We build feeding equipment for panel furniture plants, and several customers want boards taken off the stack without two people lifting them. We need a two-axis gantry panel loader with a vacuum head, a stack conveyor and a roller table.

1. Volume: 60 machines a year.
2. Boards: 2,440 mm long, 950 to 1,220 mm wide, 18 to 35 mm thick, up to 80 kg. They are moved one at a time. Some have a corner broken off, up to 200 mm each way, and must still be held.
3. A change of board width must need no tools.
4. Stacks: up to 1,200 mm high and 26,000 N, on a base board 25 mm thick. Trucks set them down at no more than 180 mm above the floor.
5. The roller table joins the customer's line, whose roller tops are 945 mm above the floor.
6. Speed: 1.5 m/s across and 0.8 m/s up and down.
7. Room: 5.6 m along the gantry, 4.3 m across it, and 5.2 m of clear height with everything raised.
8. Mass: under 2,800 kg without the control cabinet, because of older floors.
9. Site: indoors, with wood dust, inside the line's fence. There is 400 V three-phase and air at 6 bar. We supply the cabinet, which stands apart.
10. When the line is stopped, the head must stay up and the board must stay on it.
11. Works cost: under 45,000 euros without the cabinet.
12. The maker is a welding and sheet-metal shop with a small machine shop. Its milling machine takes pieces up to 1 m long; anything longer goes outside and is paid for.

---

## What the boards and stacks ask for

The suction face must reach the last board and clear a full stack. With conveyor rollers at 163 mm and a 25 mm base board, a full stack ends at 1,388 mm. The last 18 mm board has its top at 206 mm.

The carriage is estimated at 160 kg, and the columns with the head at 260 kg. With a board, 340 kg is lifted (3,340 N) and 500 kg travels. Both masses are still to be weighed.

The stack covers all nine conveyor rollers, so each carries 26,000 / 9 = 2,890 N.

## Main choices

| Question | Chosen | Set aside, and why |
|---|---|---|
| Beam support | Two portals 4,000 mm apart | One portal and an overhanging beam. Over the table, 4.9 kN at 2.88 m puts 14 kN·m into two legs. Their bending alone drops the head about 8 mm. |
| Lift drive | On the beam's end, with a belt | On the carriage. Its 70 kg cuts acceleration from 2.1 to 1.8 m/s² and sends motor power through the drag chain. |
| Travel guide | Track rollers on drawn bar | Ball rails. They need a seat machined true over 3,180 mm, which our mill cannot take. Outside machining of 60 beams a year works against the cost aim. |
| Gripping | Foam-faced bars with many 2 mm holes | Large cups. An open 10 mm bore leaks 25 times as much as a 2 mm hole, so each cup would need its own shut-off. |

## A beam that houses its drives

The beam is a welded box, 280 mm wide and 335 mm deep. Its side plates run on into the end housings, which hold the travel pulleys and the lift drum. With I = 171 × 10⁶ mm⁴, 4.9 kN at mid-span bends it 0.18 mm.

The portals are 200 × 200 × 5 tube. A 10 mm wall would add 29 kg/m over 15.1 m, or 440 kg, and take the estimated 2,420 kg past the limit.

The rails are 50 × 35 mm drawn C45 bar. Their seats are tapped and ground after welding. Flush plugs cover the rail screws, because the side rollers run over them. Four upper rollers carry about 1,230 N each at rest, against a rating of 2,700 N; braking adds to this and is still to be tested. Four lower rollers stop the carriage from lifting. Pins with 1.5 mm eccentricity set all eight to the rail, and shims set the four side rollers.

## Travel

A 2 kW servo at 3,000 rpm drives a 25:1 gearbox and a 112-tooth pulley of 142.6 mm radius. That allows 12.57 rad/s × 0.1426 m = 1.79 m/s. The rated 1,050 N accelerates 500 kg at 2.1 m/s².

A sensor 300 mm before the buffers starts braking, and a limit switch follows at 70 mm. Stopping from 1.5 m/s in the 230 mm between them takes 4.9 m/s², or 2,450 N. The drive's peak is 3,000 N.

## A lift that ignores travel

The flat steel-cord belt runs from the drum over a carriage sheave, down under two head sheaves, up over a second carriage sheave and on to a fixed end. Travel feeds in as much belt on one side as it takes out on the other, so the head stays level.

The belt carries half the load, 1,670 N, and breaks at 50 kN. Its layers grow from 90 to 110 mm radius. At the top the drum needs 1,670 N × 0.11 m = 184 N·m. The 4 kW motor gives 26.5 N·m × 9.4 × 0.95 = 237 N·m. The brake holds 40 × 9.4 = 376 N·m, twice the load.

At the bottom, where the radius is 90 mm, the motor's rated speed gives only 0.72 m/s. The inverter therefore runs it at up to 56 Hz in the lower half of the stroke: 0.72 × 56 / 50 = 0.81 m/s. The torque there falls to 237 × 50 / 56 = 212 N·m, and 1,670 N × 0.09 m = 150 N·m is needed.

Two 120 × 80 mm aluminium columns guide the head, one on each side of the beam. Their size 25 ball rails run in blocks on the carriage plates. These plates are under 1 m long, so we mill the block seats ourselves.

## Holding a board with a broken corner

Eight bars stand in four rows. Their 320 foam cells of 30 mm diameter give 0.226 m². At 0.25 bar that is 5,650 N against a board's 785 N; at 0.1 bar it is still 2,260 N.

A missing corner uncovers six cells at most. Each 2 mm hole then passes roughly 1.4 m³/h (204 m/s × 3.14 mm² × 0.6), so about 8 m³/h is lost. The blower is rated at 300 m³/h. A filter guards it from dust.

The inner rows are fixed. The outer rows slide by hand between 345 and 500 mm from the middle, and two lever clamps hold each one.

## Conveyors at two heights

Each stack roller is a 76 × 3 mm tube on a fixed axle. Short chains link roller to roller, and the gearmotor stands above the side frame, which keeps the frame low. A sensor at the far end starts a 65 mm stopping ramp, which centres a 2,440 mm stack under the head.

The table carries only single boards. A line shaft turns its 18 rollers through round belts.

## Pieces and processes

At 60 a year, cut, bent and sawn pieces need no tooling. The longest milled piece, the tie plate, is 890 mm, within our mill's 1 m. One section repays a die: 8 × 1.18 m × 60 = 566 m of suction bar a year.

| Pieces | Material | Process and what it asks |
|---|---|---|
| Portals, beam, conveyor frames | S235 | Laser, bend, saw, weld; threads masked from paint |
| End covers, hose covers, chain guards | DC01 sheet | Laser and bend |
| Carriage plates, tie plate, deck | 6061-T6 | Laser blank; mill seats and locating features |
| Columns, spine, cross beams, table sides | 6063-T6 | Sawn slotted profile; fixings in the slots |
| Suction bars | 6063-T6 | Extruded, sawn, drilled |
| Row carriers | 5052-H32 | Laser and bend |
| Shafts, axles, pins, drum | C45 | Turned; flats, keyways and slot milled; stack axles and line shaft sawn from bar |
| Stack rollers | S235 tube | Sawn, welded to their ends, galvanised |
| Vacuum pipes | PVC | Sawn and cemented |

Motors, blower, valves, bearings, ball rails, track rollers, belts, chains and drag chains are bought.

## Cables and hoses

Keyed sockets on the portal legs and on each conveyor take the cabinet's cables. One drag chain on top of the beam follows the carriage, and a second follows the head. Air passes through both in one unbroken tube. Two hanging 50 mm hoses carry the vacuum to the columns.

## Assembly and service

1. Weld the portals and beam, grind the rail seats, paint, and join them.
2. Screw on the rails, clamp the lift belt's end in the drum, slide the drum and pulleys in through the open beam ends, and fit the gearmotors outside.
3. Fit the front carriage side and the tie plate, clamp the travel belt to it while the rear is open, then add the carriage sheaves, the rear side and the deck, and set the rollers.
4. Hang the head and fit its pipes, reeve the lift belt, then fit the drag chains and cables.
5. Set the conveyors square to the beam.

The end covers unscrew for access to the drives. A hand hole reaches the lift belt's fixed end.

## Check against the brief

| Need | Verdict |
|---|---|
| 60 a year | Processes suit it; shop hours to be tested |
| 80 kg boards, broken corners | Force met on paper; leakage through real boards, and that no second board comes up with the first, to be tested |
| Width 950 to 1,220 mm, no tools | Met; the outer rows close to 820 mm overall |
| Full stack and last board | Full stack met; the face works from 202 to 1,752 mm. On the last 18 mm board only 4 mm remain before the lower limit sensor stops the lift. An uneven floor can use them up, and the conveyor must then be packed up, by 17 mm at most; to be tested |
| Stack weight | Met: 68 MPa in the roller tubes under a 950 mm wide stack and 20 MPa in their axles, against 235 MPa for S235; if only three rollers carry it, the tubes see 205 MPa |
| Set-down height | Met, 163 mm against 180 mm |
| Line height | Met, 945 mm |
| 1.5 m/s across | Met, 1.79 m/s available |
| 0.8 m/s lift | Met on paper: 0.81 m/s at the bottom, with the inverter at 56 Hz; to be tested |
| Room | Met: 5.06 × 3.87 m, and 4.73 m high at the upper stops, within 5.6 × 4.3 × 5.2 m |
| Under 2,800 kg | Met by estimate, 2,420 kg; to be weighed |
| Dust, 400 V, 6 bar | Supplies met; life in dust to be tested |
| Holding on a stop | The brake holds the head, and the cabinet keeps the blower running; to be tested. After a mains failure the board is not held |
| 45,000 euros | Not costed, so not shown; bought parts, material and shop hours must be added up before release. Drawn-bar rails, sawn stock and tool-free processes serve it |

Of these weak spots I accept only the missing counterbalance and encoders. The others stay open, and the travel buffers need a change before release; the model still has buffers and stop plates not sized for a fast blow:

- The travel buffers are not sized for a fast blow, which can follow if the first sensor fails: the 70 mm after the limit switch are too short to stop from full speed. Buffers and stop plates must be sized for ½ × 500 kg × (1.5 m/s)² = 563 J at each end, and for the drive's push. Even a stroke of 50 mm slows the carriage at 22.5 m/s² or more. With the head about 1 m below the buffers, each leading upper roller then takes another 340 kg × 22.5 m/s² × 1 m / 0.72 m / 2 = 5.3 kN, well over its rating, and the board may be shaken off inside the fence. The buffers' kind, stroke and place, and what the rollers can bear, have still to be worked out.
- The rails have no bellows. If dust wears the guides in the life test, bellows or scrapers must be added.
- There is no counterbalance, so the motor lifts the whole head.
- The conveyors have no encoders.
- A mains failure stops the blower, so a board may then fall inside the fence. The buyer has still to say whether it must stay up then too; if so, a vacuum tank with a check valve has to be worked out. The design has only a gate switch so far: a lock for the fence's gate must be added to the cabinet's supply, and must be fitted before the machine runs. A spring must keep it shut without power. The cabinet may open it only when the drives stand, the valves have let air into the bars and no vacuum switch sees a board. A handle on the inside must always let a person out.
- The controls let the head go right down only over the stack. They go by the travel servo's absolute encoder, and no mechanical stop backs them. A position switch that blocks deep lowering elsewhere must be added.

design.py (build123d, millimetres) builds the pieces and their assembly, and ends with product, the parts list, where each made piece names the folder of its shop programs. Part 1 of 5:

FILE: design.py
"""Two-axis gantry panel loader with a vacuum head, a stack conveyor and a roller table."""
import math
from contextlib import contextmanager

from build123d import *


# Portals
SPAN, LEG_PITCH, PORTAL_H = 4000, 3400, 2200
TUBE, TUBE_WALL, THIN_WALL, CAP_T = 200, 5, 3, 5
FOOT, FOOT_T, FOOT_CLIP = 470, 20, 40
ANCHOR_PITCH = 350  # M16 floor anchors
KNEE_L, KNEE_H, KNEE_NOSE, KNEE_W, KNEE_T = 400, 295, 45, 150, 5
PAD_W, BASE_W, BASE_L, BASE_T = 170, 280, 500, 20
BASE_SCREWS = [(x, y) for x in (-55, 55) for y in (-225, -175, 175, 225)]
WAY_Y, WAY_HOLE = 300, 50  # the cables enter the crossbar here, and run down inside a leg
SOCKET_Z, SOCKET_PITCH, SOCKET_HOLE, EARTH_SCREW = (900, 1020, 1140), 70, 32, 33
SOCKET_SCREWS = [(-SOCKET_PITCH / 2, 0), (SOCKET_PITCH / 2, 0), (0, EARTH_SCREW)]

# Beam: a welded box whose side plates run on into the end housings and pedestals
BEAM_W, SIDE_T, WEB_T = 280, 10, 6
BEAM_IN = BEAM_W - 2 * SIDE_T
BEAM_TOP, BEAM_LOW, BEAM_END = 2990, 2655, 2330
BEAM_FOOT = PORTAL_H + 2 * BASE_T
NOSE = [(BEAM_END, 2905), (2250, BEAM_TOP)]
INNER_SLOPE = [(1500, BEAM_LOW), (1890, 2335), (1890, BEAM_FOOT)]
RIGHT_SLOPE = [(2115, BEAM_FOOT), (2115, 2350), (BEAM_END, 2520)]
LEFT_SLOPE = [(2125, BEAM_FOOT), (2125, 2285), (BEAM_END, 2370)]
RIB_X = (-1350, -450, 450, 1350)
COVER_T, COVER_BAR, COVER_SCREW_Y = 2, (30, 20), 90
COVER_BAR_Z = {-1: (2400, 2550, 2889), 1: (2550, 2889)}
BLANKING_SCREWS = [(-2180, 2835), (-2180, 2650), (-1710, 2850), (-1805, 2465)]
RAIL_Z, RAIL_L, RAIL_H, RAIL_T, RAIL_PITCH = 2725, 3180, 50, 35, 110
SEAT_H, SEAT_T = 60, 15.5
RAIL_BORE, RAIL_SINK, RAIL_PLUG_T, RAIL_PLUG_FIT = (23, 3.5), (21, 4), 3, 0.04  # each screw lies under a flush plug, over which the side wheels run
RAIL_SCREWS = [k * RAIL_PITCH for k in range(-14, 15)]
RAIL_FACE = BEAM_W / 2 + SEAT_T + RAIL_T
STOP_X, STOP_W, STOP_H, STOP_T, GUSSET_T = 1600, 130, 170, 15, 10
BUFFER, BUFFER_Y, BUFFER_PITCH = 50, 237, 60
SWITCH_X, SWITCH_Y, SWITCH_HOLES, SWITCH_H = 1400, -90, (30, 65), 34
TRAVEL_SLOW, TRAVEL_LIMIT, SLOW_Z = 300, 70, 2945  # so far before the buffers a sensor sees the rear plate, and a switch the tie plate
EYES, EYE_PAD = [(-555, 85), (555, -85)], (50, 20)
CABLE_IN, CABLE_OUT, CABLE_HOLE, CONDUIT = (2040, 2910), (1800, -100), 38, 22
LEADS_OUT = (-2240, 2825)

# Travel drive: an HTD 8M belt on pulleys of 112 teeth
DRIVE_X, IDLER_X, DRIVE_SLOT, IDLER_SLOT = -2000, 2020, 62, 40.5
TOOTH_PITCH, PULLEY_TEETH, BELT_W, PULLEY_W = 8, 112, 50, 64
PULLEY_R = PULLEY_TEETH * TOOTH_PITCH / (2 * math.pi)
BELT_LAND, BELT_BACK = PULLEY_R - 0.7, PULLEY_R + 1.6
SHAFT, KEY_W, KEY_H, KEY_L, KEY_SEAT = 40, 12, 8, 50, 15  # DIN 6885 A
KEYWAY_TOP = KEY_SEAT + KEY_H + 0.3
FLANGE_W, FLANGE_T, FLANGE_BOLTS = 130, 16, [(x, y) for x in (-51, 51) for y in (-51, 51)]  # UCF208
SERVO_BOLTS = [(x, y) for x in (-85, 85) for y in (-85, 85)]
DRIVE_SHAFT, DRIVE_KEY = (-150, 290), 230
TENSION_X, TENSION_BLOCK = 2240, (100, 200, 40)
TENSION_SCREWS = [(x, y) for x in (-33, 33) for y in (-82, -36, 36, 82)]
TENSION_Y = (BEAM_IN - TENSION_BLOCK[2]) / 2

# Lift drive: a drum winds a flat belt, reeved two to one under the head
DRUM_X, DRUM_Z, GEARBOX_Y = -2110, 2430, 295
DRUM_D, DRUM_W, DRUM_FLANGE, DRUM_FLANGE_T, WOUND_R = 160, 54, 240, 6, 100  # two turns stay wound on at the bottom of the stroke
DRUM_SCREWS = [(x, y) for x in (-42, 42) for y in (-42, 42)]
DRUM_THREAD = 17  # the cores of these threads go right through, for the screws that hold it down for milling
DRUM_HUB_R = 40  # the set screw's thread begins here
BELT_SEAT, BELT_SLOT, BELT_LEAD_R, DRUM_LIP = 52, 13, 20, 44  # the belt's end lies on the floor of a slot, which curves out into the rim
BELT_LEAD = Vector(BELT_SEAT - BELT_LEAD_R, -math.sqrt((DRUM_D / 2 - BELT_LEAD_R) ** 2 - (BELT_SEAT - BELT_LEAD_R) ** 2))  # the centre of that curve
DRUM_CLAMP_W, DRUM_CLAMP_T, DRUM_CLAMP_SCREW, BELT_SQUEEZE = 30, 8, 13, 0.2  # two set screws press a bar onto the belt's end
DRUM_SHAFT = (-195, 360)
STOOL, STOOL_WALL, STOOL_X, STOOL_Y = (200, 80, 285), 8, -2120, -145
STOOL_PAD, STOOL_PAD_Y, STOOL_WINDOW, STOOL_WINDOW_Y = (160, 60, 20), -210, (220, 64), -305
STOOL_HOLD = [(x, z) for x in (-70, 70) for z in (120, 250)]  # holes by which it is screwed down for milling
TORQUE_ARM, BUSH_D, BUSH_L = DRUM_Z - BEAM_FOOT - STOOL[1] / 2, 40, 28  # the gearbox floats on its shaft, and leans on one rubber bush
SHEAVE_D, SHEAVE_W, SHEAVE_AXLE, LIFT_BELT_T = 120, 70, 30, 4
UPPER_SHEAVE = (205, DRUM_Z + WOUND_R - (SHEAVE_D + LIFT_BELT_T) / 2)
LOWER_SHEAVE = (UPPER_SHEAVE[0] - SHEAVE_D - LIFT_BELT_T, 1480)
KEEPER, KEEPER_X, KEEPER_SCREW = (25, 120), 172, 45  # it closes a carriage sheave's groove over a slack belt

# The lift belt's dead end lies round a wedge in a socket. The socket droops on its bolt if the belt goes slack
ANCHOR_X, ANCHOR_Z, ANCHOR_HOLE, ANCHOR_BAR, ANCHOR_LUG = 1935, DRUM_Z + WOUND_R, 16.5, (20, 70), (30, 50, 40)
WEDGE_AT, WEDGE_R, WEDGE_L, WEDGE_ANGLE = -55, 15, 105, 12
WEDGE_SOCKET_W, WEDGE_SOCKET_WALL = 72, 10
SLACK_X, SLACK_PAD = 1795, (70, 40, 20)
HAND_HOLE, HAND_HOLE_X = (200, 140), 1865
HAND_COVER_SCREWS = [(x, y) for x in (-70, 70) for y in (-80, 80)]

# Carriage; x is measured from its middle
CX, TRAVEL, LIFT = -30, 1025, 815  # from the middle of each stroke to its stops
PLATE_IN, PLATE_T, PLATE_TOP = 205, 20, 3100
PLATE_OUT = PLATE_IN + PLATE_T
PLATE_EDGE = [(215, 2430), (420, 2620), (420, 2950), (200, PLATE_TOP)]
WHEEL_D, WHEEL_W, WHEEL_BORE, WHEEL_X, WHEEL_Y = 90, 32, 25, 360, 173
WHEEL_PINS = [(x, z * (RAIL_H + WHEEL_D) / 2) for x in (-WHEEL_X, WHEEL_X) for z in (-1, 1)]
ECCENTRIC, PIN_FLATS = 1.5, 32  # each pin is turned by its hexagon until its wheel bears on the rail, and then bolted tight
PLATE_HOLE, PLATE_HOLE_AT = 90, (195, 2890)
SIDE_WHEEL_X, SIDE_AXLE_L, SIDE_AXLE_FLATS, SIDE_AXLE_SEAT, SIDE_AXLE_SCREW = 255, 140, 18, 38, 56
SHIM = 1.5  # changed in steps of 0.1 to set the side wheels on the welded beam
STRIKER, STRIKER_X, STRIKER_SCREWS = (140, 110, 50), 385, [(400, -22), (400, 22)]
STRIKER_REBATE = (PLATE_EDGE[1][0] - STRIKER_X, PLATE_OUT - BUFFER_Y + STRIKER[2] / 2)  # its shoulder bears on the plate's edge
TIE_T, TIE_SCREWS, TIE_TOP = 20, (-215, -110, 110, 215), RAIL_Z - BELT_BACK
TIE_LEVEL = TIE_TOP - TIE_T / 2 - RAIL_Z
TIE_EDGE, TIE_TIP, SLOW_X = 260, SWITCH_X - TRAVEL + TRAVEL_LIMIT, TRAVEL - TRAVEL_SLOW + PLATE_EDGE[1][0]
DOWEL, DOWEL_L, DOWEL_IN, TIE_DOWELS, DECK_DOWELS = 8, 30, 16, (-180, 180), (-100, 100)
DOWEL_FIT = 0.026  # r6 at the end that is pressed in, f7 at the end that locates
DOWEL_SLOT = (8.05, 2)  # width and run: of each pair of dowels the first enters a reamed hole and the second a milled slot
CLAMP, CLAMP_X = (120, 100, 18), 330
CLAMP_SCREWS = [(x, y) for x in (-40, 40) for y in (-39, 39)]
DECK, DECK_T, DECK_SCREWS = (-430, 260), 15, (-150, 0, 150)
DECK_TOP, DECK_ROWS = PLATE_TOP + DECK_T, [s * (PLATE_IN + PLATE_T / 2) for s in (-1, 1)]
BLOWER_Z, BLOWER_PORT = 195, (-130, 95, 50)
BLOWER_BOLTS = [(x, y) for x in (-90, 80) for y in (-160, 160)]
PORT, UNION_L = (48, 2, 20), 50  # the thread of each air port: diameter, pitch, length
FILTER_X, FILTER_L, FILTER_SCREW = -290, 110, 82
BOX, BOX_AT, BOX_WALL, BOX_FOOT = (150, 80, 300), (-330, -180), 2, 88
DECK_EARTH = (-200, -150)
TOW_X, TOW_T, TOW_FOOT = -415, 6, [(-365, -30), (-365, 30)]
SENSOR_PITCH, SENSOR_H, LEAD_CLIPS = 30, 18, [(-255, 3015), (-185, 3015)]

# Columns: slot 8 profiles with size 25 rails
SLOT, SLOT_LIP, SLOT_ROOM, SLOT_DEEP, PROFILE_WALL = 8.2, 4.5, 16, 13, 3
COLUMN, COLUMN_SLOTS, COLUMN_TOP = (120, 80), ((-40, 0, 40), (-15, 15)), 3910
GUIDE_H, GUIDE_RAIL_W, GUIDE_RAIL_H, GUIDE_BLOCK_L, GUIDE_X, BLOCK_Z = 40, 23, 22, 84, 40, (2475, 2975)
GUIDE_BLOCK_W, BLOCK_SEAT = 48, (50, 3)  # the blocks are pushed against the rib between their two milled seats
BLOCK_SCREWS = [(x, y) for x in (-17.5, 17.5) for y in (-17.5, 17.5)]
COLUMN_IN = PLATE_OUT - BLOCK_SEAT[1] + GUIDE_H
COLUMN_OUT = COLUMN_IN + COLUMN[1]
BUFFER_BAR, BUFFER_BAR_L, BUFFER_BAR_SCREWS = 30, BLOCK_Z[1] - BLOCK_Z[0] + GUIDE_BLOCK_L, (-240, -80, 80, 240)
LIFT_BUFFER, LIFT_BUFFER_Y = (32, 45), 20
GUIDE_L = BUFFER_BAR_L + 2 * (LIFT_BUFFER[1] + LIFT)
GUIDE_PITCH = 60  # a size 25 rail's holes; those without a screw are capped flush
GUIDE_SCREWS = [k * GUIDE_PITCH for k in range(-19, 20, 2)]
SLOT_BAR, COLUMN_STOP = (15, 8), (30, 33)
GUARD_X, GUARD_Y, GUARD_Z = (-175, -70), (330, 480), (1850, 3470)
LIFT_TRIPS = {-155: 615, -135: 755, -115: -795, -95: -615}  # a sensor's x, and the lift at which the blue cover leaves it: slow down, limit, limit, slow down
SENSORS = [(x, GUARD_Z[trip < 0] + trip) for x, trip in LIFT_TRIPS.items()]
STRAP_T, STRAP_H, STRAP_SCREW = 4, 85, 22
DUCT, DUCT_Z, DUCT_CLAMP_Z, DUCT_SCREW_Z = 46, (1520, 3035), (2325, 3040), -28
PIPE_CLIP_Z = (2620, 3320)

# Drag chains: pitch, height, width, degrees that a link turns, links, links that never leave the tray, first link of the bend, first free link, camber
LONG_CHAIN = dict(pitch=70, high=66, wide=110, turn=30, links=44, still=13, bend=21, free=35, camber=1.4, lean=2.6)
SHORT_CHAIN = dict(pitch=56, high=36, wide=70, turn=45, links=27, still=0, bend=12, free=19, camber=1.7, lean=0)
TRAY, TRAY_W, TRAY_T, TRAY_SCREWS = (-2230, -240), 120, 12, (-2180, -1580, -980, -380)
TRAY_HOLE, TRAY_SUNK = 5.8, 0.4  # ISO 273 coarse; the heads lie so far down that one off its centre still clears the chain
LONG_CHAIN_START = (-330, 0, BEAM_TOP + TRAY_T + LONG_CHAIN["high"] / 2)
SHORT_CHAIN_START = (CX + 245, -303, 3090)
END_LINK_SCREW = 14

# Head
HEAD_PROFILE, HEAD_SLOTS = 100, (-25, 25)
SPINE_TOP, SPINE_L, CROSS_L, CROSS_Y = 1405, 1940, 1280, (-920, 0, 920)
CROSS_TOP = SPINE_TOP - HEAD_PROFILE
CROSS_LOW = CROSS_TOP - HEAD_PROFILE
CORNER_T, CORNER_UP, CORNER_OUT = 8, 75, 55
CHEEK_T, CHEEK_Y, CHEEK_L, CHEEK_SCREW = 8, HEAD_PROFILE / 2, 332, 62
STRAP_BOLT, SPINE_STRAP, SPACER = (62, 36), (160, 40, 20), (20, 4.5)  # the spine lies in two straps that are bolted to the cheeks
HEAD_KEEPER, HEAD_EARTH = (150, 1440), (HEAD_PROFILE / 2, -220, SPINE_TOP - HEAD_SLOTS[1])
INNER_ROW, OUTER_ROW, ROW_RANGE = 165, 390, (-45, 110)
ROW_RAIL_Y, ROW_RAIL_SCREWS = (-895, -25, 895), [k * GUIDE_PITCH for k in (-2, -1, 1, 2)]
SLIDE, SLIDE_W, SLIDE_T, SLIDE_CLAMP = (-105, 45), 50, 30, -88
RAIL_CLAMP_SCREWS, RAIL_CLAMP_W, LEVER_Z = [(x, y) for x in (-10, 10) for y in (-10, 10)], 70, 19
ROW_RAIL = (OUTER_ROW + ROW_RANGE[0] + SLIDE[0], OUTER_ROW + ROW_RANGE[1] + SLIDE[1])
ROW_STOP_D, ROW_STOP_WALL, ROW_STOP_L = 14, 3.5, 48
ROW_STOP = (ROW_RAIL[1] - ROW_RAIL[0] + ROW_STOP_D) / 2
CARRIER_L, CARRIER_T, CARRIER_H, CARRIER_TOP = 2200, 3, 98, CROSS_LOW - GUIDE_H - SLIDE_T
CARRIER_SLOTS, CARRIER_SCREWS, CARRIER_WINDOW = (300, 615, 930), (140, 1070), 42
HANGER_T, HANGER_SCREWS, HANGER_FOOT = 5, [(0, 75), (-25, 25), (25, 25)], [(-35, 40), (35, 40)]
BAR_W, BAR_H, BAR_L, BAR_Y, BAR_LOW, BAR_SCREW_Z = 130, 56, 1180, 600, 1017, 32
BAR_COVER_T, BAR_PORTS, FOAM_T = 8, [(-55, BAR_SCREW_Z), (55, BAR_SCREW_Z)], 20
BAR_COVER_W = BAR_W - 2  # the covers clear the carrier's flanges, which bear on the bar alone
SUCTION_HOLES = [(x, (k - 9.5) * 58) for x in (-25, 25) for k in range(20)]
NIPPLE_AT, VACUUM_SWITCH_X, VACUUM_SWITCH_W, BAR_RIB = 550, -42, 30, 10

# Vacuum pipes
MAIN, BRANCH, PIPE_WALL = 50, 32, 2.5
REACH, SOCKET_L = {MAIN: 35, BRANCH: 23}, {MAIN: 30, BRANCH: 20}  # a fitting's middle to the pipe's end; its socket
RISER_Y, RISER_TOP, HOSE_X, HOSE_LOW, PIPE_Z = 405, 3715, -165, 2090, 1475
VALVE_Y, VALVE_REACH, VALVE_FOOT, TEE_Y, TEE_X, TEE_Z = 790, 70, 130, 1080, 285, 1385
MANIFOLD_X, MANIFOLD_Y, MANIFOLD_Z = -465, 350, 3455
PIPES = {
    "Riser": (MAIN, RISER_TOP - PIPE_Z - 2 * REACH[MAIN]),
    "Crown pipe": (MAIN, -HOSE_X - 2 * REACH[MAIN]),
    "Valve inlet": (MAIN, VALVE_Y - VALVE_REACH - RISER_Y - REACH[MAIN]),
    "Valve outlet": (MAIN, TEE_Y - REACH[MAIN] - VALVE_Y - VALVE_REACH),
    "Branch pipe": (BRANCH, TEE_X - REACH[MAIN] - REACH[BRANCH]),
    "Drop pipe": (BRANCH, PIPE_Z - TEE_Z - 2 * REACH[BRANCH]),
    "Blower pipe": (MAIN, BLOWER_PORT[0] - FILTER_X - FILTER_L / 2 - 2 * (UNION_L - SOCKET_L[MAIN])),
    "Stand pipe": (MAIN, MANIFOLD_Z - DECK_TOP - BLOWER_PORT[2] - 2 * REACH[MAIN]),
    "Front manifold": (MAIN, MANIFOLD_Y + BLOWER_PORT[1] - 2 * REACH[MAIN]),
    "Rear manifold": (MAIN, MANIFOLD_Y - BLOWER_PORT[1] - 2 * REACH[MAIN]),
}

# Stack conveyor; y is measured from its middle. Roller chains: pitch, roller, inner width, plate height, sprocket teeth
CHAIN_10B, CHAIN_08B = (15.875, 10.16, 9.65, 14.7, 16), (12.7, 8.51, 7.75, 11.8, 14)  # ISO 606
STACK_X, STACK_Y, STACK_W, STACK_L, STACK_T, STACK_PAD_T = -880, 0, 1650, 2360, 6, 15
STACK_IN = STACK_W - 2 * STACK_T
STACK_PITCH, STACK_Z, STACK_D, STACK_WALL, STACK_AXLE = 17 * CHAIN_10B[0], 125, 76, 3, 20
STACK_ROLLERS = [k * STACK_PITCH for k in range(-4, 5)]
STACK_HUB_L, STACK_SPACER = 30, 3  # the hub keeps its bearing's seat well away from the weld
STACK_TUBE = (STACK_HUB_L + 4, STACK_IN - 80)
STACK_TIES, STACK_TIE_Z, STACK_PADS = (-480, -250, 435, 665), 55, (-1010, 190, 1010)
CHAIN_ROWS = (56, 26)  # from the right side frame
STACK_MOTOR = (-STACK_PITCH / 2, STACK_Z + math.sqrt((13 * CHAIN_10B[0]) ** 2 - (STACK_PITCH / 2) ** 2))
MOTOR_BOLTS, TAKE_UP = [(x, y) for x in (-52, 52) for y in (-52, 52)], 8  # each gearmotor moves in slots to tension its chain
CHAIN_GUARDS, CHAIN_GUARD_TOP, CHAIN_GUARD_SCREW = {"Front": (-STACK_L / 2, -330), "Rear": (60, STACK_L / 2)}, 184, (80, 158)
STACK_SOCKET, STACK_INLET, INLET_HOLE = (-950, 58), (-780, 52), 20  # the motor's cable passes the side frame, to the back of the socket
STACK_END, STACK_END_Z = (50, 100, 4), 85
STACK_SENSOR_X, STACK_LEAD_X, LEAD_HOLE = 0, 780, 12  # the sensor lies on the centre line, under a stack of any width

# Roller table
TABLE_X, TABLE_W, TABLE_Y, TABLE_TOP = 880, 1572, (-1755, 1005), 825
TABLE_PROFILE, TABLE_SLOTS = (50, 150), ((0,), (-50, 50))
TABLE_LOW, TABLE_MID = TABLE_TOP - TABLE_PROFILE[1], TABLE_TOP - TABLE_PROFILE[1] / 2
TABLE_SLOT_X = (TABLE_W - TABLE_PROFILE[0]) / 2
TABLE_LEG_Y, TABLE_LEG_W, TABLE_LEG_D, TABLE_LEG_T, TABLE_LEG_SCREW = (-1315, 660), 168, 110, 4, 45
TABLE_FOOT_SCREWS, LEG_WEB_Z, STRETCHER, STRETCHER_Z = (45, 80), 200, (160, 100), 395
END_PLATE_T, END_PLATE_EAR, END_PLATE_SCREW = 4, 130, 90
TABLE_ROLLERS, TABLE_ROLLER_Z, TABLE_ROLLER_D = [-1670 + 150 * k for k in range(18)], 920, 50
BRACKET_X, BRACKET_T, BRACKET_W = 734, 4, 90
PILLOW_H, PILLOW_Y = 36.5, (-1595, -695, 55, 805)  # UCP205
LINE_X, LINE_Y, LINE_D = TABLE_X - TABLE_W / 2 + TABLE_PROFILE[0] + PILLOW_H, (-1700, 920), 25
BAND_D, BAND_R, SPOOL_D, SPOOL_SCREW = 5, 21.5, 50, 17
MOTOR_TIE, MOTOR_TIE_Y, MOTOR_PLATE_T, TABLE_CHAIN_Y = (60, 40, 4), -865, 10, -825
TIE_FOOT, TIE_FOOT_SCREWS, TABLE_SENSOR_Y = (100, 120, 8), [(25, -45), (25, 45)], -880
TABLE_CHAIN_L, TABLE_CHAIN_DIP = 24 * CHAIN_08B[0], 38
TABLE_MOTOR = (LINE_X + TABLE_CHAIN_L * math.cos(math.radians(TABLE_CHAIN_DIP)), TABLE_MID - TABLE_CHAIN_L * math.sin(math.radians(TABLE_CHAIN_DIP)))
MOTOR_BOX_X, MOTOR_BOX_Z, MOTOR_BOX_L = (300, 610), (450, 655), 360
MOTOR_BOX_SCREWS, TABLE_SOCKET = (30, 180), (555, 560)

PITCH = {4: 0.7, 5: 0.8, 6: 1, 8: 1.25, 10: 1.5, 12: 1.75, 14: 2, 16: 2}  # ISO 261 coarse
CLEAR = {4: 4.5, 5: 5.5, 6: 6.6, 8: 9, 10: 11, 12: 13.5, 14: 15.5, 16: 17.5}  # ISO 273 medium
BEND = 1.5  # inside radius of every bend, in sheet thicknesses
EDGE_BREAK = 0.3  # every laser-cut metal edge is dressed by hand to this before it is bent, welded or coated; it is drawn square
EX, EY, EZ = Vector(1, 0, 0), Vector(0, 1, 0), Vector(0, 0, 1)
BOTH = (-1, 1)
CUT = Mode.SUBTRACT


# Features that the pieces share; each works on the part that is being built

def at(x, y, z, up=EZ, along=None):
    return Plane((x, y, z), x_dir=along or (EY if abs(up.X) > 0.9 else EX), z_dir=up).location


def block(x0, x1, y0, y1, z0, z1, mode=Mode.ADD):
    with Locations(((x0 + x1) / 2, (y0 + y1) / 2, (z0 + z1) / 2)):
        Box(abs(x1 - x0), abs(y1 - y0), abs(z1 - z0), mode=mode)


def boss(d, length, points=((0, 0),), way=EZ, mode=Mode.ADD):
    """A cylinder from each point along the way."""
    with Locations(*[at(*Vector(p), way) for p in points]):
        Cylinder(d / 2, length, align=(Align.CENTER, Align.CENTER, Align.MIN), mode=mode)


def holes(d, depth, points=((0, 0),), way=EZ):
    boss(d, depth, points, way, CUT)


def long_holes(d, run, points, depth, plane=Plane.XY, angle=90):
    """A screw moves in each of them by the run."""
    with BuildSketch(mode=Mode.PRIVATE) as sketch:
        with Locations(*points):
            SlotCenterToCenter(run, d, rotation=angle)
    pad(sketch.sketch, 0, depth, plane, CUT)


def tapped(m, depth, points, way=EZ):
    """Blind threads, drilled three pitches deeper than they are tapped."""
    holes(m, depth, points, way)
    holes(m - PITCH[m], depth + 3 * PITCH[m], points, way)


def dowel_holes(points, way):
    holes(DOWEL, DOWEL_IN + 3, points, way)


def dowel_seats(pair, y, depth):
    """A hole locates on the first dowel; a slot on the second takes up the scatter of their distance."""
    holes(DOWEL, depth, [(pair[0], y)])
    long_holes(*DOWEL_SLOT, [(pair[1], y)], depth, angle=0)


def outline(points, radius=0):
    with BuildSketch() as sketch:
        with BuildLine():
            Polyline(*points, close=True)
        make_face()
        if radius:
            fillet(sketch.vertices(), radius)
    return sketch.sketch


def pad(sketch, start, end, plane=Plane.XY, mode=Mode.ADD):
    """Extrudes a sketch between two heights above a plane."""
    extrude(plane.offset(start) * sketch, amount=end - start, dir=plane.z_dir, mode=mode)


def turned(profile, mode=Mode.ADD, place=Location()):
    """Revolves (diameter, height) corners about z."""
    revolve(place * (Plane.XZ * outline([(d / 2, z) for d, z in profile])), Axis.Z.located(place), mode=mode)


def bent(points, t):
    """The section of a folded sheet that lies to the left of the line through the points."""
    line = [Vector(p) for p in points]
    left = [EZ.cross(b - a).normalized() for a, b in zip(line, line[1:])]
    pairs = list(zip([left[0], *left], [*left, left[-1]]))
    other = [p + (a + b) * (t / (1 + a.dot(b))) for p, (a, b) in zip(line, pairs)]
    with BuildSketch() as sketch:
        add(outline(line + other[::-1]))
        for p, q, (a, b) in list(zip(line, other, pairs))[1:-1]:
            outer, inner = (p, q) if a.cross(b).Z > 0 else (q, p)
            fillet(sketch.vertices().sort_by_distance(inner)[0], BEND * t)
            fillet(sketch.vertices().sort_by_distance(outer)[0], (BEND + 1) * t)
    return sketch.sketch


def rounded(w, h, radius, wall=0):
    with BuildSketch() as sketch:
        RectangleRounded(w, h, radius)
        if wall:
            RectangleRounded(w - 2 * wall, h - 2 * wall, radius - wall, mode=CUT)
    return sketch.sketch


def hexagon(across):
    with BuildSketch() as sketch:
        RegularPolygon(across / 2, 6, major_radius=False)
    return sketch.sketch


def mirrored(half):
    return [*half, *[(-x, y) for x, y in half[::-1]]]


def slotted(w, h, across, upright):
    """The section of a hollow profile with T-slots: across in top and bottom, upright in both sides."""
    mouths = [Pos(u, s * h / 2) * Rot(0, 0, 90 + 90 * s) for s in BOTH for u in across] + [Pos(s * w / 2, u) * Rot(0, 0, 90 * s) for s in BOTH for u in upright]
    slot = outline(mirrored([(SLOT / 2, 0), (SLOT / 2, SLOT_LIP), (SLOT_ROOM / 2, SLOT_LIP), (SLOT_ROOM / 2, SLOT_DEEP)]))
    lining = outline(mirrored([(SLOT_ROOM / 2 + PROFILE_WALL, 1), (SLOT_ROOM / 2 + PROFILE_WALL, SLOT_DEEP + PROFILE_WALL)]))
    with BuildSketch() as sketch:
        add(rounded(w, h, PROFILE_WALL + 1, PROFILE_WALL))
        with Locations(*mouths):
            add(lining)
            add(slot, mode=CUT)
    return sketch.sketch


def chain_angles(chain, rolled=0):
    """The angle of each hinge of a drag chain whose bend has rolled on by so many links."""
    first, count, arch = chain["bend"] + rolled, 180 // chain["turn"], chain["links"] - chain["free"] - 1
    share = [max(0, min(k + 1, first + count) - max(k, first)) for k in range(chain["free"])]
    return [s * (180 - chain["lean"]) / count for s in share] + [-chain["camber"] * arch / 2] + [chain["camber"]] * arch


def chain_links(chain, start, heading):
    """The place of each link, and the last pin. The heading is in degrees from +x toward +z."""
    pin, places = Vector(start), []
    for angle in chain_angles(chain):
        heading += angle if chain is SHORT_CHAIN else -angle
        places.append(Pos(pin) * Rot(0, -heading, 0))
        pin += Vector(math.cos(math.radians(heading)), 0, math.sin(math.radians(heading))) * chain["pitch"]
    return places, pin


LONG_LINKS, LONG_CHAIN_END = chain_links(LONG_CHAIN, LONG_CHAIN_START, 180)
SHORT_LINKS, SHORT_CHAIN_END = chain_links(SHORT_CHAIN, SHORT_CHAIN_START, 90)
TOW_H = LONG_CHAIN_END.Z - LONG_CHAIN["high"] / 2 - DECK_TOP
TOW_SCREW = LONG_CHAIN_END.X + LONG_CHAIN["pitch"] * 0.75 - CX
DUCT_SIDE = SHORT_CHAIN_END.X + SHORT_CHAIN["high"] / 2 - CX


# Portals

def box_tube(w, h, wall, length):
    with BuildPart() as tube:
        extrude(rounded(w, h, 2 * wall, wall), amount=length / 2, both=True)
    return tube.part


def round_tube(d, wall, length):
    with BuildPart() as tube:
        boss(d, length)
        holes(d - 2 * wall, length)
    return tube.part


def make_leg():
    return box_tube(TUBE, TUBE, TUBE_WALL, PORTAL_H - TUBE - FOOT_T)


def make_socket_leg():
    middle = (PORTAL_H - TUBE + FOOT_T) / 2
    with BuildPart() as leg:
        add(make_leg())
        holes(SOCKET_HOLE, TUBE_WALL, [(0, TUBE / 2, z - middle) for z in SOCKET_Z], -EY)
        holes(5, TUBE_WALL, [(u, TUBE / 2, z + v - middle) for z in SOCKET_Z for u, v in SOCKET_SCREWS], -EY)
    return leg.part


def make_crossbar():
    with BuildPart() as bar:
        extrude(rounded(TUBE, TUBE, 2 * TUBE_WALL, TUBE_WALL), amount=(LEG_PITCH + TUBE) / 2, both=True)
        holes(20, TUBE_WALL, [(x, TUBE / 2, y) for x, y in BASE_SCREWS], -EY)  # room for the screws' tips
        holes(WAY_HOLE, TUBE_WALL, [(0, TUBE / 2, WAY_Y), (0, TUBE_WALL - TUBE / 2, LEG_PITCH / 2)], -EY)
    return bar.part


def make_crossbar_cap():
    with BuildPart() as cap:
        extrude(rounded(TUBE - 4, TUBE - 4, 2 * TUBE_WALL - 2), amount=CAP_T)
    return cap.part


def make_foot():
    with BuildPart() as foot:
        with BuildSketch() as sketch:
            Rectangle(FOOT, FOOT)
            chamfer(sketch.vertices(), FOOT_CLIP)
            with GridLocations(ANCHOR_PITCH, ANCHOR_PITCH, 2, 2):
                Circle(11, mode=CUT)
            Circle(15, mode=CUT)  # vents the leg
        extrude(amount=FOOT_T)
    return foot.part


def make_knee_cheek():
    with BuildPart() as cheek:
        pad(outline([(0, 0), (0, -KNEE_H), (KNEE_L, -KNEE_NOSE), (KNEE_L, 0)]), 0, KNEE_T)
    return cheek.part


def make_knee_strap():
    with BuildPart() as strap:
        extrude(bent([(3, 2 - KNEE_H), (KNEE_L, -KNEE_NOSE), (KNEE_L, 0)], KNEE_T), amount=KNEE_W / 2 - KNEE_T, both=True)
    return strap.part


def make_portal_pad():
    with BuildPart() as plate:
        extrude(rounded(PAD_W, BASE_L, 10), amount=BASE_T)
        holes(16, BASE_T, BASE_SCREWS)
    return plate.part


# Beam

def make_pedestal_plate():
    with BuildPart() as plate:
        extrude(rounded(BASE_W, BASE_L, 10), amount=BASE_T)
        holes(CLEAR[16], BASE_T, BASE_SCREWS)
    return plate.part


def beam_side(front):
    right = INNER_SLOPE + RIGHT_SLOPE + NOSE
    left = [(-x, z) for x, z in INNER_SLOPE + LEFT_SLOPE + NOSE]
    with BuildPart() as side:
        with BuildSketch(Plane.XY.shift_origin((0, -RAIL_Z, 0))) as sketch:
            add(outline(right + left[::-1]))
            fillet(sketch.vertices().group_by(Axis.Y)[-2], (BEND + 1) * COVER_T)
            with Locations((-BEAM_END, RAIL_Z)):
                SlotCenterToCenter(2 * (BEAM_END + DRIVE_X), DRIVE_SLOT, mode=CUT)
            with Locations((BEAM_END, RAIL_Z)):
                SlotCenterToCenter(2 * (BEAM_END - IDLER_X + 25), IDLER_SLOT, mode=CUT)
        extrude(amount=SIDE_T)
        holes(60, SIDE_T, [(DRUM_X, DRUM_Z - RAIL_Z)])
        holes(CLEAR[14], SIDE_T, [(DRUM_X + x, DRUM_Z - RAIL_Z + z) for x, z in FLANGE_BOLTS])
        holes(CLEAR[14], SIDE_T, [(DRIVE_X + x, z) for x, z in FLANGE_BOLTS])
        holes(CLEAR[10], SIDE_T, [(TENSION_X + x, z) for x, z in TENSION_SCREWS])
        if front:
            holes(CABLE_HOLE, SIDE_T, [(CABLE_IN[0], CABLE_IN[1] - RAIL_Z)])
            holes(6, SIDE_T, [(x, z - RAIL_Z) for x, z in BLANKING_SCREWS])
        else:
            pad(Pos(HAND_HOLE_X, ANCHOR_Z - RAIL_Z) * rounded(*HAND_HOLE, 30), 0, SIDE_T, mode=CUT)
            holes(6, SIDE_T, [(HAND_HOLE_X + x, ANCHOR_Z - RAIL_Z + z) for x, z in HAND_COVER_SCREWS])
            holes(LEAD_HOLE, SIDE_T, [(s * SLOW_X, SLOW_Z - RAIL_Z) for s in BOTH])
            holes(4, SIDE_T, [(s * SLOW_X + k * SENSOR_PITCH / 2, SLOW_Z - RAIL_Z) for s in BOTH for k in BOTH])
            holes(CABLE_HOLE, SIDE_T, [(LEADS_OUT[0], LEADS_OUT[1] - RAIL_Z)])
            holes(10, SIDE_T, [(DRIVE_X + x, z) for x, z in SERVO_BOLTS])
    return side.part


def make_beam_front():
    return beam_side(True)


def make_beam_rear():
    return beam_side(False)


def make_beam_top():
    with BuildPart() as top:
        with BuildSketch():
            Rectangle(2 * NOSE[1][0], BEAM_IN)
            with Locations(CABLE_OUT):
                SlotOverall(130, CABLE_HOLE + 2, mode=CUT)
        extrude(amount=SIDE_T)
        holes(CLEAR[16], SIDE_T, EYES)
        holes(5, SIDE_T, [(x, 0) for x in TRAY_SCREWS])
    return top.part


def make_eye_pad():
    wide, thick = EYE_PAD
    with BuildPart() as nut:
        block(-wide / 2, wide / 2, -wide / 2, wide / 2, -thick, 0)
        holes(16, thick, way=-EZ)
    return nut.part


def make_beam_bottom():
    with BuildPart() as bottom:
        block(-INNER_SLOPE[0][0], INNER_SLOPE[0][0], -BEAM_IN / 2, BEAM_IN / 2, 0, WEB_T)
        holes(5, WEB_T, [(s * (SWITCH_X + x), SWITCH_Y) for s in BOTH for x in SWITCH_HOLES])
        holes(14, WEB_T, [(s * SWITCH_X, SWITCH_Y) for s in BOTH])  # the switches' leads
    return bottom.part


def make_beam_rib():
    with BuildPart() as rib:
        with BuildSketch() as sketch:
            Rectangle(BEAM_IN, BEAM_TOP - SIDE_T - BEAM_LOW - WEB_T)
            chamfer(sketch.vertices(), 15)
            RectangleRounded(170, 220, 30, mode=CUT)
        extrude(amount=WEB_T)
    return rib.part


def slope(points):
    with BuildPart() as sheet:
        extrude(bent([(x - SPAN / 2, z - BEAM_FOOT) for x, z in points], WEB_T), amount=BEAM_IN / 2, both=True)
    return sheet.part


def make_inner_slope():
    top, knee = (Vector(x - SPAN / 2, z - BEAM_FOOT) for x, z in INNER_SLOPE[:2])
    down = (knee - top).normalized()
    with BuildPart() as sheet:
        add(slope(INNER_SLOPE))
        pad(rounded(170, 80, 10), 0, WEB_T, Plane(top + down * 160, down, EZ.cross(down)), CUT)  # both belts pass here
    return sheet.part


def make_left_slope():
    return slope(LEFT_SLOPE)


def make_right_slope():
    return slope(RIGHT_SLOPE)


def make_pedestal_rib():
    with BuildPart() as rib:
        pad(outline([(0, 0), (105, 0), (105, 20), (15, 280), (0, 280)]), -GUSSET_T / 2, GUSSET_T / 2)
    return rib.part


def make_cover_bar():
    high, thick = COVER_BAR
    with BuildPart() as bar:
        block(-BEAM_IN / 2, BEAM_IN / 2, -high / 2, high / 2, 0, thick)
        holes(6, thick, [(s * COVER_SCREW_Y, 0) for s in BOTH])
    return bar.part


def end_cover(side, low):
    with BuildPart() as cover:
        extrude(bent([(x - BEAM_END, z - RAIL_Z) for x, z in [*NOSE[::-1], low]], COVER_T), amount=BEAM_W / 2, both=True)
        holes(CLEAR[6], COVER_T, [(0, z - RAIL_Z, s * COVER_SCREW_Y) for z in COVER_BAR_Z[side] for s in BOTH], EX)
    return cover.part


def make_left_cover():
    return end_cover(-1, LEFT_SLOPE[-1])


def make_right_cover():
    return end_cover(1, RIGHT_SLOPE[-1])


def make_belt_anchor():
    thick, high = ANCHOR_BAR
    with BuildPart() as bar:
        block(0, thick, -BEAM_IN / 2, BEAM_IN / 2, -high / 2, high / 2)
    return bar.part


def make_anchor_lug():
    reach, wide, high = ANCHOR_LUG
    with BuildPart() as lug:
        block(-25, reach, -wide / 2, wide / 2, -high / 2, high / 2)
        holes(ANCHOR_HOLE, wide, [(0, -wide / 2, 0)], EY)
    return lug.part


def make_switch_pad():
    long, wide, thick = SLACK_PAD
    middle = sum(SWITCH_HOLES) / 2
    with BuildPart() as bar:
        block(middle - long / 2, middle + long / 2, -wide / 2, wide / 2, -thick, 0)
        holes(5, thick, [(x, 0) for x in SWITCH_HOLES], -EZ)
    return bar.part


def make_hand_cover():
    with BuildPart() as cover:
        extrude(rounded(HAND_HOLE[0] + 40, HAND_HOLE[1] + 40, 50), amount=COVER_T)
        holes(CLEAR[6], COVER_T, HAND_COVER_SCREWS)
    return cover.part


def make_bearing_pad():  # it takes the four bolts of a flange bearing
    with BuildPart() as plate:
        extrude(rounded(FLANGE_W + 6, FLANGE_W + 6, 17), amount=15)
        Hole(51)
        with Locations(*FLANGE_BOLTS):
            Hole(7)
    return plate.part


def make_rail_seat():  # tapped and ground on the welded and straightened beam, which is too long for the mill
    with BuildPart() as seat:
        block(-RAIL_L / 2, RAIL_L / 2, -SEAT_H / 2, SEAT_H / 2, 0, SEAT_T)
        holes(10, SEAT_T, [(x, 0) for x in RAIL_SCREWS])
    return seat.part


def make_travel_rail():  # bright-drawn bar, oiled and left unpainted
    (bore, deep), (sink, low), d = RAIL_BORE, RAIL_SINK, CLEAR[10]
    with BuildPart() as hole:
        turned([(0, 0), (bore, 0), (bore, -deep), (bore - 0.3, -deep), (sink, -low), (d, (d - sink) / 2 - low), (d, -RAIL_T), (0, -RAIL_T)])
    with BuildPart() as rail:
        block(-RAIL_L / 2, RAIL_L / 2, -RAIL_H / 2, RAIL_H / 2, 0, RAIL_T)
        with Locations(*[(x, 0, RAIL_T) for x in RAIL_SCREWS]):
            add(hole.part, mode=CUT)
    return rail.part


def make_stop_plate():
    with BuildPart() as plate:
        block(0, STOP_W, -STOP_H / 2, STOP_H / 2, 0, STOP_T)
        holes(CLEAR[10], STOP_T, [(BUFFER_Y - BEAM_W / 2, s * BUFFER_PITCH / 2) for s in BOTH])
    return plate.part


def make_stop_gusset():
    with BuildPart() as gusset:
        pad(outline([(0, 0), (140, 0), (140, 20), (20, STOP_W), (0, STOP_W)]), -GUSSET_T / 2, GUSSET_T / 2)
    return gusset.part


def make_stool():
    """It takes the lift gearbox's torque."""
    wide, high, long = STOOL
    below = [(-SPAN / 2 + x - STOOL_X, STOOL_Y - y) for x, y in BASE_SCREWS if x < 0 and y < 0]
    with BuildPart() as stool:
        extrude(rounded(wide, high, 2 * STOOL_WALL, STOOL_WALL), amount=long)
        holes(CLEAR[16], STOOL_WALL, [(x, -high / 2, z) for x, z in below], EY)
        holes(CLEAR[6], high, [(x, -high / 2, z) for x, z in STOOL_HOLD], EY)
        holes(25, STOOL_WALL, [(x, high / 2, z) for x, z in below], -EY)
        long_holes(STOOL_WINDOW[1], STOOL_WINDOW[0] - STOOL_WINDOW[1], [(DRUM_X - STOOL_X, STOOL_Y - STOOL_WINDOW_Y)], STOOL_WALL, Plane.XZ.offset(-high / 2))
    return stool.part


def make_stool_pad():
    long, high, thick = STOOL_PAD
    floor = STOOL_WALL - STOOL[1] / 2
    with BuildPart() as bar:
        block(-long / 2, long / 2, floor, floor + high, -thick, 0)
        holes(12, thick, [(DRUM_X - STOOL_X, 0)], -EZ)
    return bar.part


def make_stool_cap():
    with BuildPart() as cap:
        extrude(rounded(STOOL[0] - 6, STOOL[1] - 6, 13), amount=CAP_T)
        holes(38, CAP_T, [(DRUM_X - STOOL_X, 0)])  # for the torque arm's bolt
    return cap.part


def make_chain_tray():
    with BuildPart() as tray:
        block(TRAY[0] - TRAY[1], 0, -TRAY_W / 2, TRAY_W / 2, 0, TRAY_T)
        holes(6, TRAY_T, [(LONG_CHAIN_START[0] + LONG_CHAIN["pitch"] * 0.75 - TRAY[1], s * END_LINK_SCREW) for s in BOTH])
        with Locations(*[(x - TRAY[1], 0, TRAY_T) for x in TRAY_SCREWS]):
            CounterSinkHole(TRAY_HOLE / 2, 5.6 + TRAY_SUNK, counter_sink_angle=90)
    return tray.part


# Drives

def keyed_shaft(ends, key):
    d = SHAFT - 0.02
    with BuildPart() as shaft:
        boss(d, ends[1] - ends[0], [(0, 0, ends[0])])
        chamfer(shaft.edges().filter_by(GeomType.CIRCLE), 1)
        with BuildSketch(Plane.YZ.offset(KEY_SEAT)):
            with Locations((0, 0), (0, key)):
                SlotOverall(KEY_L, KEY_W, rotation=90)
        extrude(amount=KEY_H, mode=CUT)
        tapped(12, 28, [(0, 0, ends[1])], -EZ)
    return shaft.part


def make_drive_shaft():
    return keyed_shaft(DRIVE_SHAFT, DRIVE_KEY)


def make_drum_shaft():
    return keyed_shaft(DRUM_SHAFT, GEARBOX_Y)


def circlip_grooves(d, faces):
    """DIN 471 grooves; each begins at a face and runs away from the middle."""
    root, wide = CIRCLIPS[d][1:3]
    for z in faces:
        far = z + math.copysign(wide, z)
        turned([(root, z), (d + 2, z), (d + 2, far), (root, far)], CUT)


CIRCLIPS = {25: (1.2, 23.9, 1.3), 30: (1.5, 28.6, 1.6), 40: (1.75, 37.5, 1.85)}  # thickness, groove diameter and width
SEAT_FIT, SEAT_END = 0.01, 40  # k6 under a bearing's inner ring; the middle of an axle to the seat's lead-in
RING_FIT = 0.02  # N7 round an outer ring that turns


def make_idler_axle():
    half = [(0, 143), (SHAFT - 2.2, 143), (SHAFT - 0.2, 142), (SHAFT - 0.2, SEAT_END), (SHAFT + SEAT_FIT, SEAT_END - 1)]
    with BuildPart() as axle:
        turned(half + [(d, -z) for d, z in half[::-1]])
        circlip_grooves(SHAFT, (-PULLEY_W / 2, PULLEY_W / 2))
        holes(16, SHAFT, [(-SHAFT / 2, 0, s * TENSION_Y) for s in BOTH], EX)
    return axle.part


def make_tension_block():
    wide, high, thick = TENSION_BLOCK
    with BuildPart() as bar:
        block(-wide / 2, wide / 2, -high / 2, high / 2, 0, thick)
        tapped(10, 20, TENSION_SCREWS)
        holes(CLEAR[16], wide, [(-wide / 2, 0, thick / 2)], EX)
    return bar.part


def belt_slot():
    roof, end, rim = BELT_SEAT + BELT_SLOT, DRUM_CLAMP_W / 2, DRUM_D / 2
    run_out = BELT_LEAD.normalized() * rim
    with BuildSketch() as sketch:
        with BuildLine():
            Line((BELT_SEAT, BELT_LEAD.Y), (BELT_SEAT, end))
            RadiusArc((BELT_SEAT, end), (roof, end), BELT_SLOT / 2)
            Polyline((roof, end), (roof, -DRUM_LIP), (rim, -DRUM_LIP), (rim, -rim), run_out)
            RadiusArc(run_out, (BELT_SEAT, BELT_LEAD.Y), -BELT_LEAD_R)
        make_face()
    return sketch.sketch


def make_drum():
    with BuildPart() as drum:
        Cylinder(DRUM_D / 2, DRUM_W)
        Hole(SHAFT / 2)
        chamfer(drum.edges().filter_by(GeomType.CIRCLE), 1)
        block(0, KEYWAY_TOP, -KEY_W / 2, KEY_W / 2, -DRUM_W, DRUM_W, CUT)
        for s in BOTH:
            tapped(8, DRUM_THREAD, [(x, y, s * DRUM_W / 2) for x, y in DRUM_SCREWS], EZ * -s)
        holes(8 - PITCH[8], DRUM_W, [(x, y, -DRUM_W / 2) for x, y in DRUM_SCREWS])
        pad(belt_slot(), -DRUM_W, DRUM_W, mode=CUT)
        holes(8, DRUM_D / 2, [(BELT_SEAT + BELT_SLOT, 0, s * DRUM_CLAMP_SCREW) for s in BOTH], EX)
        holes(12, DRUM_D / 2 - DRUM_HUB_R, [(0, -DRUM_D / 2, 0)], EY)
        holes(8, DRUM_HUB_R, [(0, -DRUM_HUB_R, 0)], EY)
    return drum.part


def make_drum_flange():
    with BuildPart() as flange:
        boss(DRUM_FLANGE, DRUM_FLANGE_T)
        holes(56, DRUM_FLANGE_T)
        holes(CLEAR[8], DRUM_FLANGE_T, DRUM_SCREWS)
    return flange.part


def make_drum_clamp():
    with BuildPart() as bar:
        block(0, DRUM_CLAMP_T, -DRUM_CLAMP_W / 2, DRUM_CLAMP_W / 2, -BELT_W / 2, BELT_W / 2)
    return bar.part


def make_sheave():
    half = [(56, 19), (62 - RING_FIT, 19), (62 - RING_FIT, SHEAVE_W / 2 - 1), (64, SHEAVE_W / 2), (134, SHEAVE_W / 2), (136, SHEAVE_W / 2 - 1), (136, DRUM_W / 2), (SHEAVE_D, DRUM_W / 2)]
    with BuildPart() as sheave:
        turned(half + [(d, -z) for d, z in half[::-1]])
    return sheave.part


def sheave_axle(shoulder, spigot):
    end, d = shoulder + spigot, WHEEL_BORE - 0.04
    half = [(0, end), (d - 2, end), (d, end - 1), (d, shoulder), (SHEAVE_AXLE - 0.2, shoulder), (SHEAVE_AXLE - 0.2, SEAT_END), (SHEAVE_AXLE + SEAT_FIT, SEAT_END - 1)]
    with BuildPart() as axle:
        turned(half + [(d, -z) for d, z in half[::-1]])
        circlip_grooves(SHEAVE_AXLE, (-SHEAVE_W / 2, SHEAVE_W / 2))
        for s in BOTH:
            tapped(12, 24, [(0, 0, s * end)], EZ * -s)
    return axle.part


def make_carriage_axle():
    return sheave_axle(PLATE_IN, PLATE_T - 1)


def make_head_axle():
    return sheave_axle(CHEEK_Y, CHEEK_T - 1)


def make_belt_keeper():
    wide, long = KEEPER
    with BuildPart() as bar:
        block(-wide / 2, wide / 2, -long / 2, long / 2, -wide, 0)
        holes(8, wide, [(0, s * KEEPER_SCREW) for s in BOTH], -EZ)
    return bar.part


# Carriage

CHAIN_BRACKET_SCREWS = [(SHORT_CHAIN_START[0] - CX - 25, z) for z in (2950, 2990)]
SENSOR_SCREWS = [(x, z + s * SENSOR_PITCH / 2) for x, z in SENSORS for s in BOTH] + [(x + s * SENSOR_PITCH / 2, z) for x, z in LEAD_CLIPS for s in BOTH]


def carriage_blank(stock=0):
    """The plate as it is cut, with so much stock on its top edge."""
    with BuildPart() as plate:
        with BuildSketch() as sketch:
            add(outline([(x, z - RAIL_Z) for x, z in mirrored(PLATE_EDGE)]))
            fillet(sketch.vertices().sort_by(Axis.Y)[:-2], 12)
            with Locations((0, PLATE_TOP - RAIL_Z + stock)):
                Rectangle(2 * PLATE_EDGE[-1][0], PLATE_T, align=(Align.CENTER, Align.MAX))
            with Locations((-SIDE_WHEEL_X, 0), (SIDE_WHEEL_X, 0)):
                RectangleRounded(140, 44, 8, mode=CUT)
                RectangleRounded(44, 84, 8, mode=CUT)
            with Locations(*[(s * PLATE_HOLE_AT[0], PLATE_HOLE_AT[1] - RAIL_Z) for s in BOTH]):
                Circle(PLATE_HOLE / 2, mode=CUT)
        extrude(amount=PLATE_T)
    return plate.part

def carriage_plate(front):
    rib, (wide, deep) = GUIDE_X - GUIDE_BLOCK_W / 2, BLOCK_SEAT
    with BuildPart() as plate:
        add(carriage_blank())
        for s in BOTH:
            block(s * rib, s * (rib + wide), PLATE_EDGE[0][1] - RAIL_Z, PLATE_TOP - RAIL_Z, PLATE_T - deep, PLATE_T, CUT)
        holes(WHEEL_BORE, PLATE_T, WHEEL_PINS + [(s * UPPER_SHEAVE[0], UPPER_SHEAVE[1] - RAIL_Z) for s in BOTH])
        holes(8, PLATE_T, [(s * SIDE_WHEEL_X, k * SIDE_AXLE_SCREW) for s in BOTH for k in BOTH])
        holes(10, PLATE_T, [(s * x, z) for s in BOTH for x, z in STRIKER_SCREWS])
        holes(CLEAR[10], PLATE_T, [(x, TIE_LEVEL) for x in TIE_SCREWS])
        dowel_seats(TIE_DOWELS, TIE_LEVEL, PLATE_T)
        holes(CLEAR[8], PLATE_T, [(0, z) for z in BUFFER_BAR_SCREWS])
        holes(CLEAR[6], PLATE_T, [(s * GUIDE_X + u, z + v - RAIL_Z) for s in BOTH for z in BLOCK_Z for u, v in BLOCK_SCREWS])
        tapped(10, 25, [(x, PLATE_TOP - RAIL_Z, PLATE_T / 2) for x in DECK_SCREWS], -EY)
        dowel_holes([(x, PLATE_TOP - RAIL_Z, PLATE_T / 2) for x in DECK_DOWELS], -EY)
        if front:
            holes(8, PLATE_T, [(x, z - RAIL_Z) for x, z in CHAIN_BRACKET_SCREWS])
            tapped(4, 10, [(x, z - RAIL_Z, PLATE_T) for x, z in SENSOR_SCREWS], -EZ)
    return plate.part


def make_front_plate():
    return carriage_plate(True)


def make_rear_plate():
    return carriage_plate(False)


def make_wheel_pin():
    collar, d, seat = WHEEL_Y + WHEEL_W / 2 - PLATE_IN, WHEEL_BORE - 0.04, WHEEL_BORE + SEAT_FIT
    tip, end = collar - WHEEL_W - 5, PLATE_T - 1
    with BuildPart() as pin:
        turned([(0, collar), (seat, collar), (seat, tip + 1), (seat - 2, tip), (0, tip)])
        circlip_grooves(WHEEL_BORE, [collar - WHEEL_W])
        pad(Pos(-ECCENTRIC, 0) * hexagon(PIN_FLATS), collar, 0)
        turned([(0, end), (d - 2, end), (d, end - 1), (d, 0), (0, 0)], place=Pos(-ECCENTRIC, 0))
        tapped(12, 24, [(-ECCENTRIC, 0, end)], -EZ)
    return pin.part


def make_side_axle():
    with BuildPart() as axle:
        Cylinder((WHEEL_BORE + SEAT_FIT) / 2, SIDE_AXLE_L)
        chamfer(axle.edges().filter_by(GeomType.CIRCLE), 1)
        circlip_grooves(WHEEL_BORE, (-WHEEL_W / 2, WHEEL_W / 2))
        for s in BOTH:
            for k in BOTH:
                block(s * SIDE_AXLE_FLATS / 2, s * WHEEL_BORE, -WHEEL_BORE, WHEEL_BORE, k * SIDE_AXLE_SEAT, k * SIDE_AXLE_L, CUT)
        holes(CLEAR[8], SIDE_AXLE_FLATS, [(-SIDE_AXLE_FLATS / 2, 0, k * SIDE_AXLE_SCREW) for k in BOTH], EX)
    return axle.part


def make_striker():
    (long, high, thick), (lap, deep) = STRIKER, STRIKER_REBATE
    with BuildPart() as striker:
        block(0, long, -high / 2, high / 2, -deep, thick - deep)
        block(0, lap, -high, high, -deep, 0, CUT)
        holes(CLEAR[10], thick, [(x - STRIKER_X, z) for x, z in STRIKER_SCREWS])
    return striker.part


def make_buffer_bar():
    with BuildPart() as bar:
        block(-BUFFER_BAR_L / 2, BUFFER_BAR_L / 2, -BUFFER_BAR / 2, BUFFER_BAR / 2, 0, BUFFER_BAR)
        holes(8, BUFFER_BAR, [(x, 0) for x in BUFFER_BAR_SCREWS])
        for s in BOTH:
            tapped(8, 23, [(s * BUFFER_BAR_L / 2, 0, LIFT_BUFFER_Y)], EX * -s)
    return bar.part


def tie_blank(stock=0):
    """The plate as it is cut, with so much stock on the two edges that space the carriage plates."""
    with BuildPart() as plate:
        with BuildSketch():
            add(outline(mirrored([(TIE_EDGE, -PLATE_IN), (TIE_TIP, -120), (TIE_TIP, 120), (TIE_EDGE, PLATE_IN)])))
            Rectangle(2 * TIE_EDGE, 2 * (PLATE_IN + stock))
            RectangleRounded(290, 240, 40, mode=CUT)
        extrude(amount=TIE_T)
    return plate.part


def make_tie_plate():
    with BuildPart() as plate:
        add(tie_blank())
        holes(CLEAR[8], TIE_T, [(s * CLAMP_X + x, y) for s in BOTH for x, y in CLAMP_SCREWS] + [(s * KEEPER_X, k * KEEPER_SCREW) for s in BOTH for k in BOTH])
        for s in BOTH:
            tapped(10, 25, [(x, s * PLATE_IN, TIE_T / 2) for x in TIE_SCREWS], EY * -s)
            dowel_holes([(x, s * PLATE_IN, TIE_T / 2) for x in TIE_DOWELS], EY * -s)
    return plate.part


CLAMP_CHANNEL, CLAMP_GROOVE, CLAMP_GROOVES = BELT_W + 8, (BELT_W + 6, 5, 3.6), [k * TOOTH_PITCH for k in range(-6, 7)]


def make_belt_clamp():
    long, wide, thick = CLAMP
    with BuildPart() as clamp:
        block(-long / 2, long / 2, -wide / 2, wide / 2, -thick, 0)
        block(-long, long, -CLAMP_CHANNEL / 2, CLAMP_CHANNEL / 2, BELT_LAND - BELT_BACK, 0, CUT)
        with BuildSketch():
            with Locations(*[(x, 0) for x in CLAMP_GROOVES]):
                SlotOverall(*CLAMP_GROOVE[:2], rotation=90)
        extrude(amount=BELT_LAND - BELT_BACK - CLAMP_GROOVE[2], mode=CUT)
        holes(8, thick, CLAMP_SCREWS, -EZ)
    return clamp.part


def deck_blank():
    with BuildPart() as deck:
        pad(outline([(DECK[0], -PLATE_OUT), (DECK[1], -PLATE_OUT), (DECK[1], PLATE_OUT), (-200, PLATE_OUT), (DECK[0], PLATE_OUT - 60)], 12), 0, DECK_T)
    return deck.part


def make_deck():
    with BuildPart() as deck:
        add(deck_blank())
        for y in DECK_ROWS:
            holes(CLEAR[10], DECK_T, [(x, y) for x in DECK_SCREWS])
            dowel_seats(DECK_DOWELS, y, DECK_T)
        holes(10, DECK_T, BLOWER_BOLTS)
        holes(8, DECK_T, TOW_FOOT + [(FILTER_X, BLOWER_PORT[1] + s * FILTER_SCREW) for s in BOTH])
        holes(6, DECK_T, [(BOX_AT[0] + s * BOX_FOOT, BOX_AT[1]) for s in BOTH])
        holes(5, DECK_T, [DECK_EARTH])
    return deck.part


def make_tow_arm():
    with BuildPart() as arm:
        pad(bent([(-65, TOW_H - TOW_T), (0, TOW_H - TOW_T), (0, 0), (72, 0)], TOW_T), -44, 44, Plane.XZ)
        holes(CLEAR[8], TOW_T, [(x - TOW_X, y) for x, y in TOW_FOOT])
        holes(6, TOW_T, [(TOW_SCREW - TOW_X, s * END_LINK_SCREW, TOW_H) for s in BOTH], -EZ)
    return arm.part


def make_chain_bracket():
    x, y, z = SHORT_CHAIN_START
    heel = x - CX + SHORT_CHAIN["high"] / 2 + STRAP_T
    with BuildPart() as bracket:
        pad(bent([(0, y + PLATE_OUT - 36), (0, 0), (-70, 0)], STRAP_T), -160, -15)
        holes(CLEAR[8], STRAP_T, [(u - heel, 0, v - z) for u, v in CHAIN_BRACKET_SCREWS], -EY)
        holes(CLEAR[6], STRAP_T, [(0, y + PLATE_OUT + s * END_LINK_SCREW, -SHORT_CHAIN["pitch"] * 0.75) for s in BOTH], -EX)
    return bracket.part


# Columns

def profile(size, slots, length):
    with BuildPart() as bar:
        extrude(slotted(*size, *slots), amount=length / 2, both=True)
    return bar.part


def slot_bar(length, m, places):
    wide, thick = SLOT_BAR
    with BuildPart() as bar:
        block(-length / 2, length / 2, -wide / 2, wide / 2, -thick, 0)
        holes(m, thick, [(x, 0) for x in places], -EZ)
    return bar.part


def make_column():
    return profile(COLUMN, COLUMN_SLOTS, COLUMN_TOP - SPINE_TOP)


def make_column_slot_bar():
    with BuildPart() as bar:
        add(slot_bar(GUIDE_L + 2 * COLUMN_STOP[0], 6, GUIDE_SCREWS))
        holes(8, SLOT_BAR[1], [(s * (GUIDE_L + COLUMN_STOP[0]) / 2, 0) for s in BOTH], -EZ)
    return bar.part


def make_column_stop():
    high, thick = COLUMN_STOP
    with BuildPart() as stop:
        block(-COLUMN[0] / 2, COLUMN[0] / 2, -high / 2, high / 2, 0, thick)
        with Locations(*[(s * GUIDE_X, 0, thick) for s in BOTH]):
            CounterSinkHole(CLEAR[8] / 2, 9, counter_sink_angle=90)
    return stop.part


def make_hose_cover():
    """A trough, open toward the hose's loop, in which the hose rolls as the head moves."""
    wide, deep = GUARD_X[1] - GUARD_X[0], GUARD_Y[1] - GUARD_Y[0]
    with BuildPart() as cover:
        extrude(bent([(0, 0), (wide, 0), (wide, deep), (0, deep)], COVER_T), amount=(GUARD_Z[1] - GUARD_Z[0]) / 2, both=True)
    return cover.part


STRAP_SLOT = COLUMN_IN + COLUMN[1] / 2 + COLUMN_SLOTS[1][1]
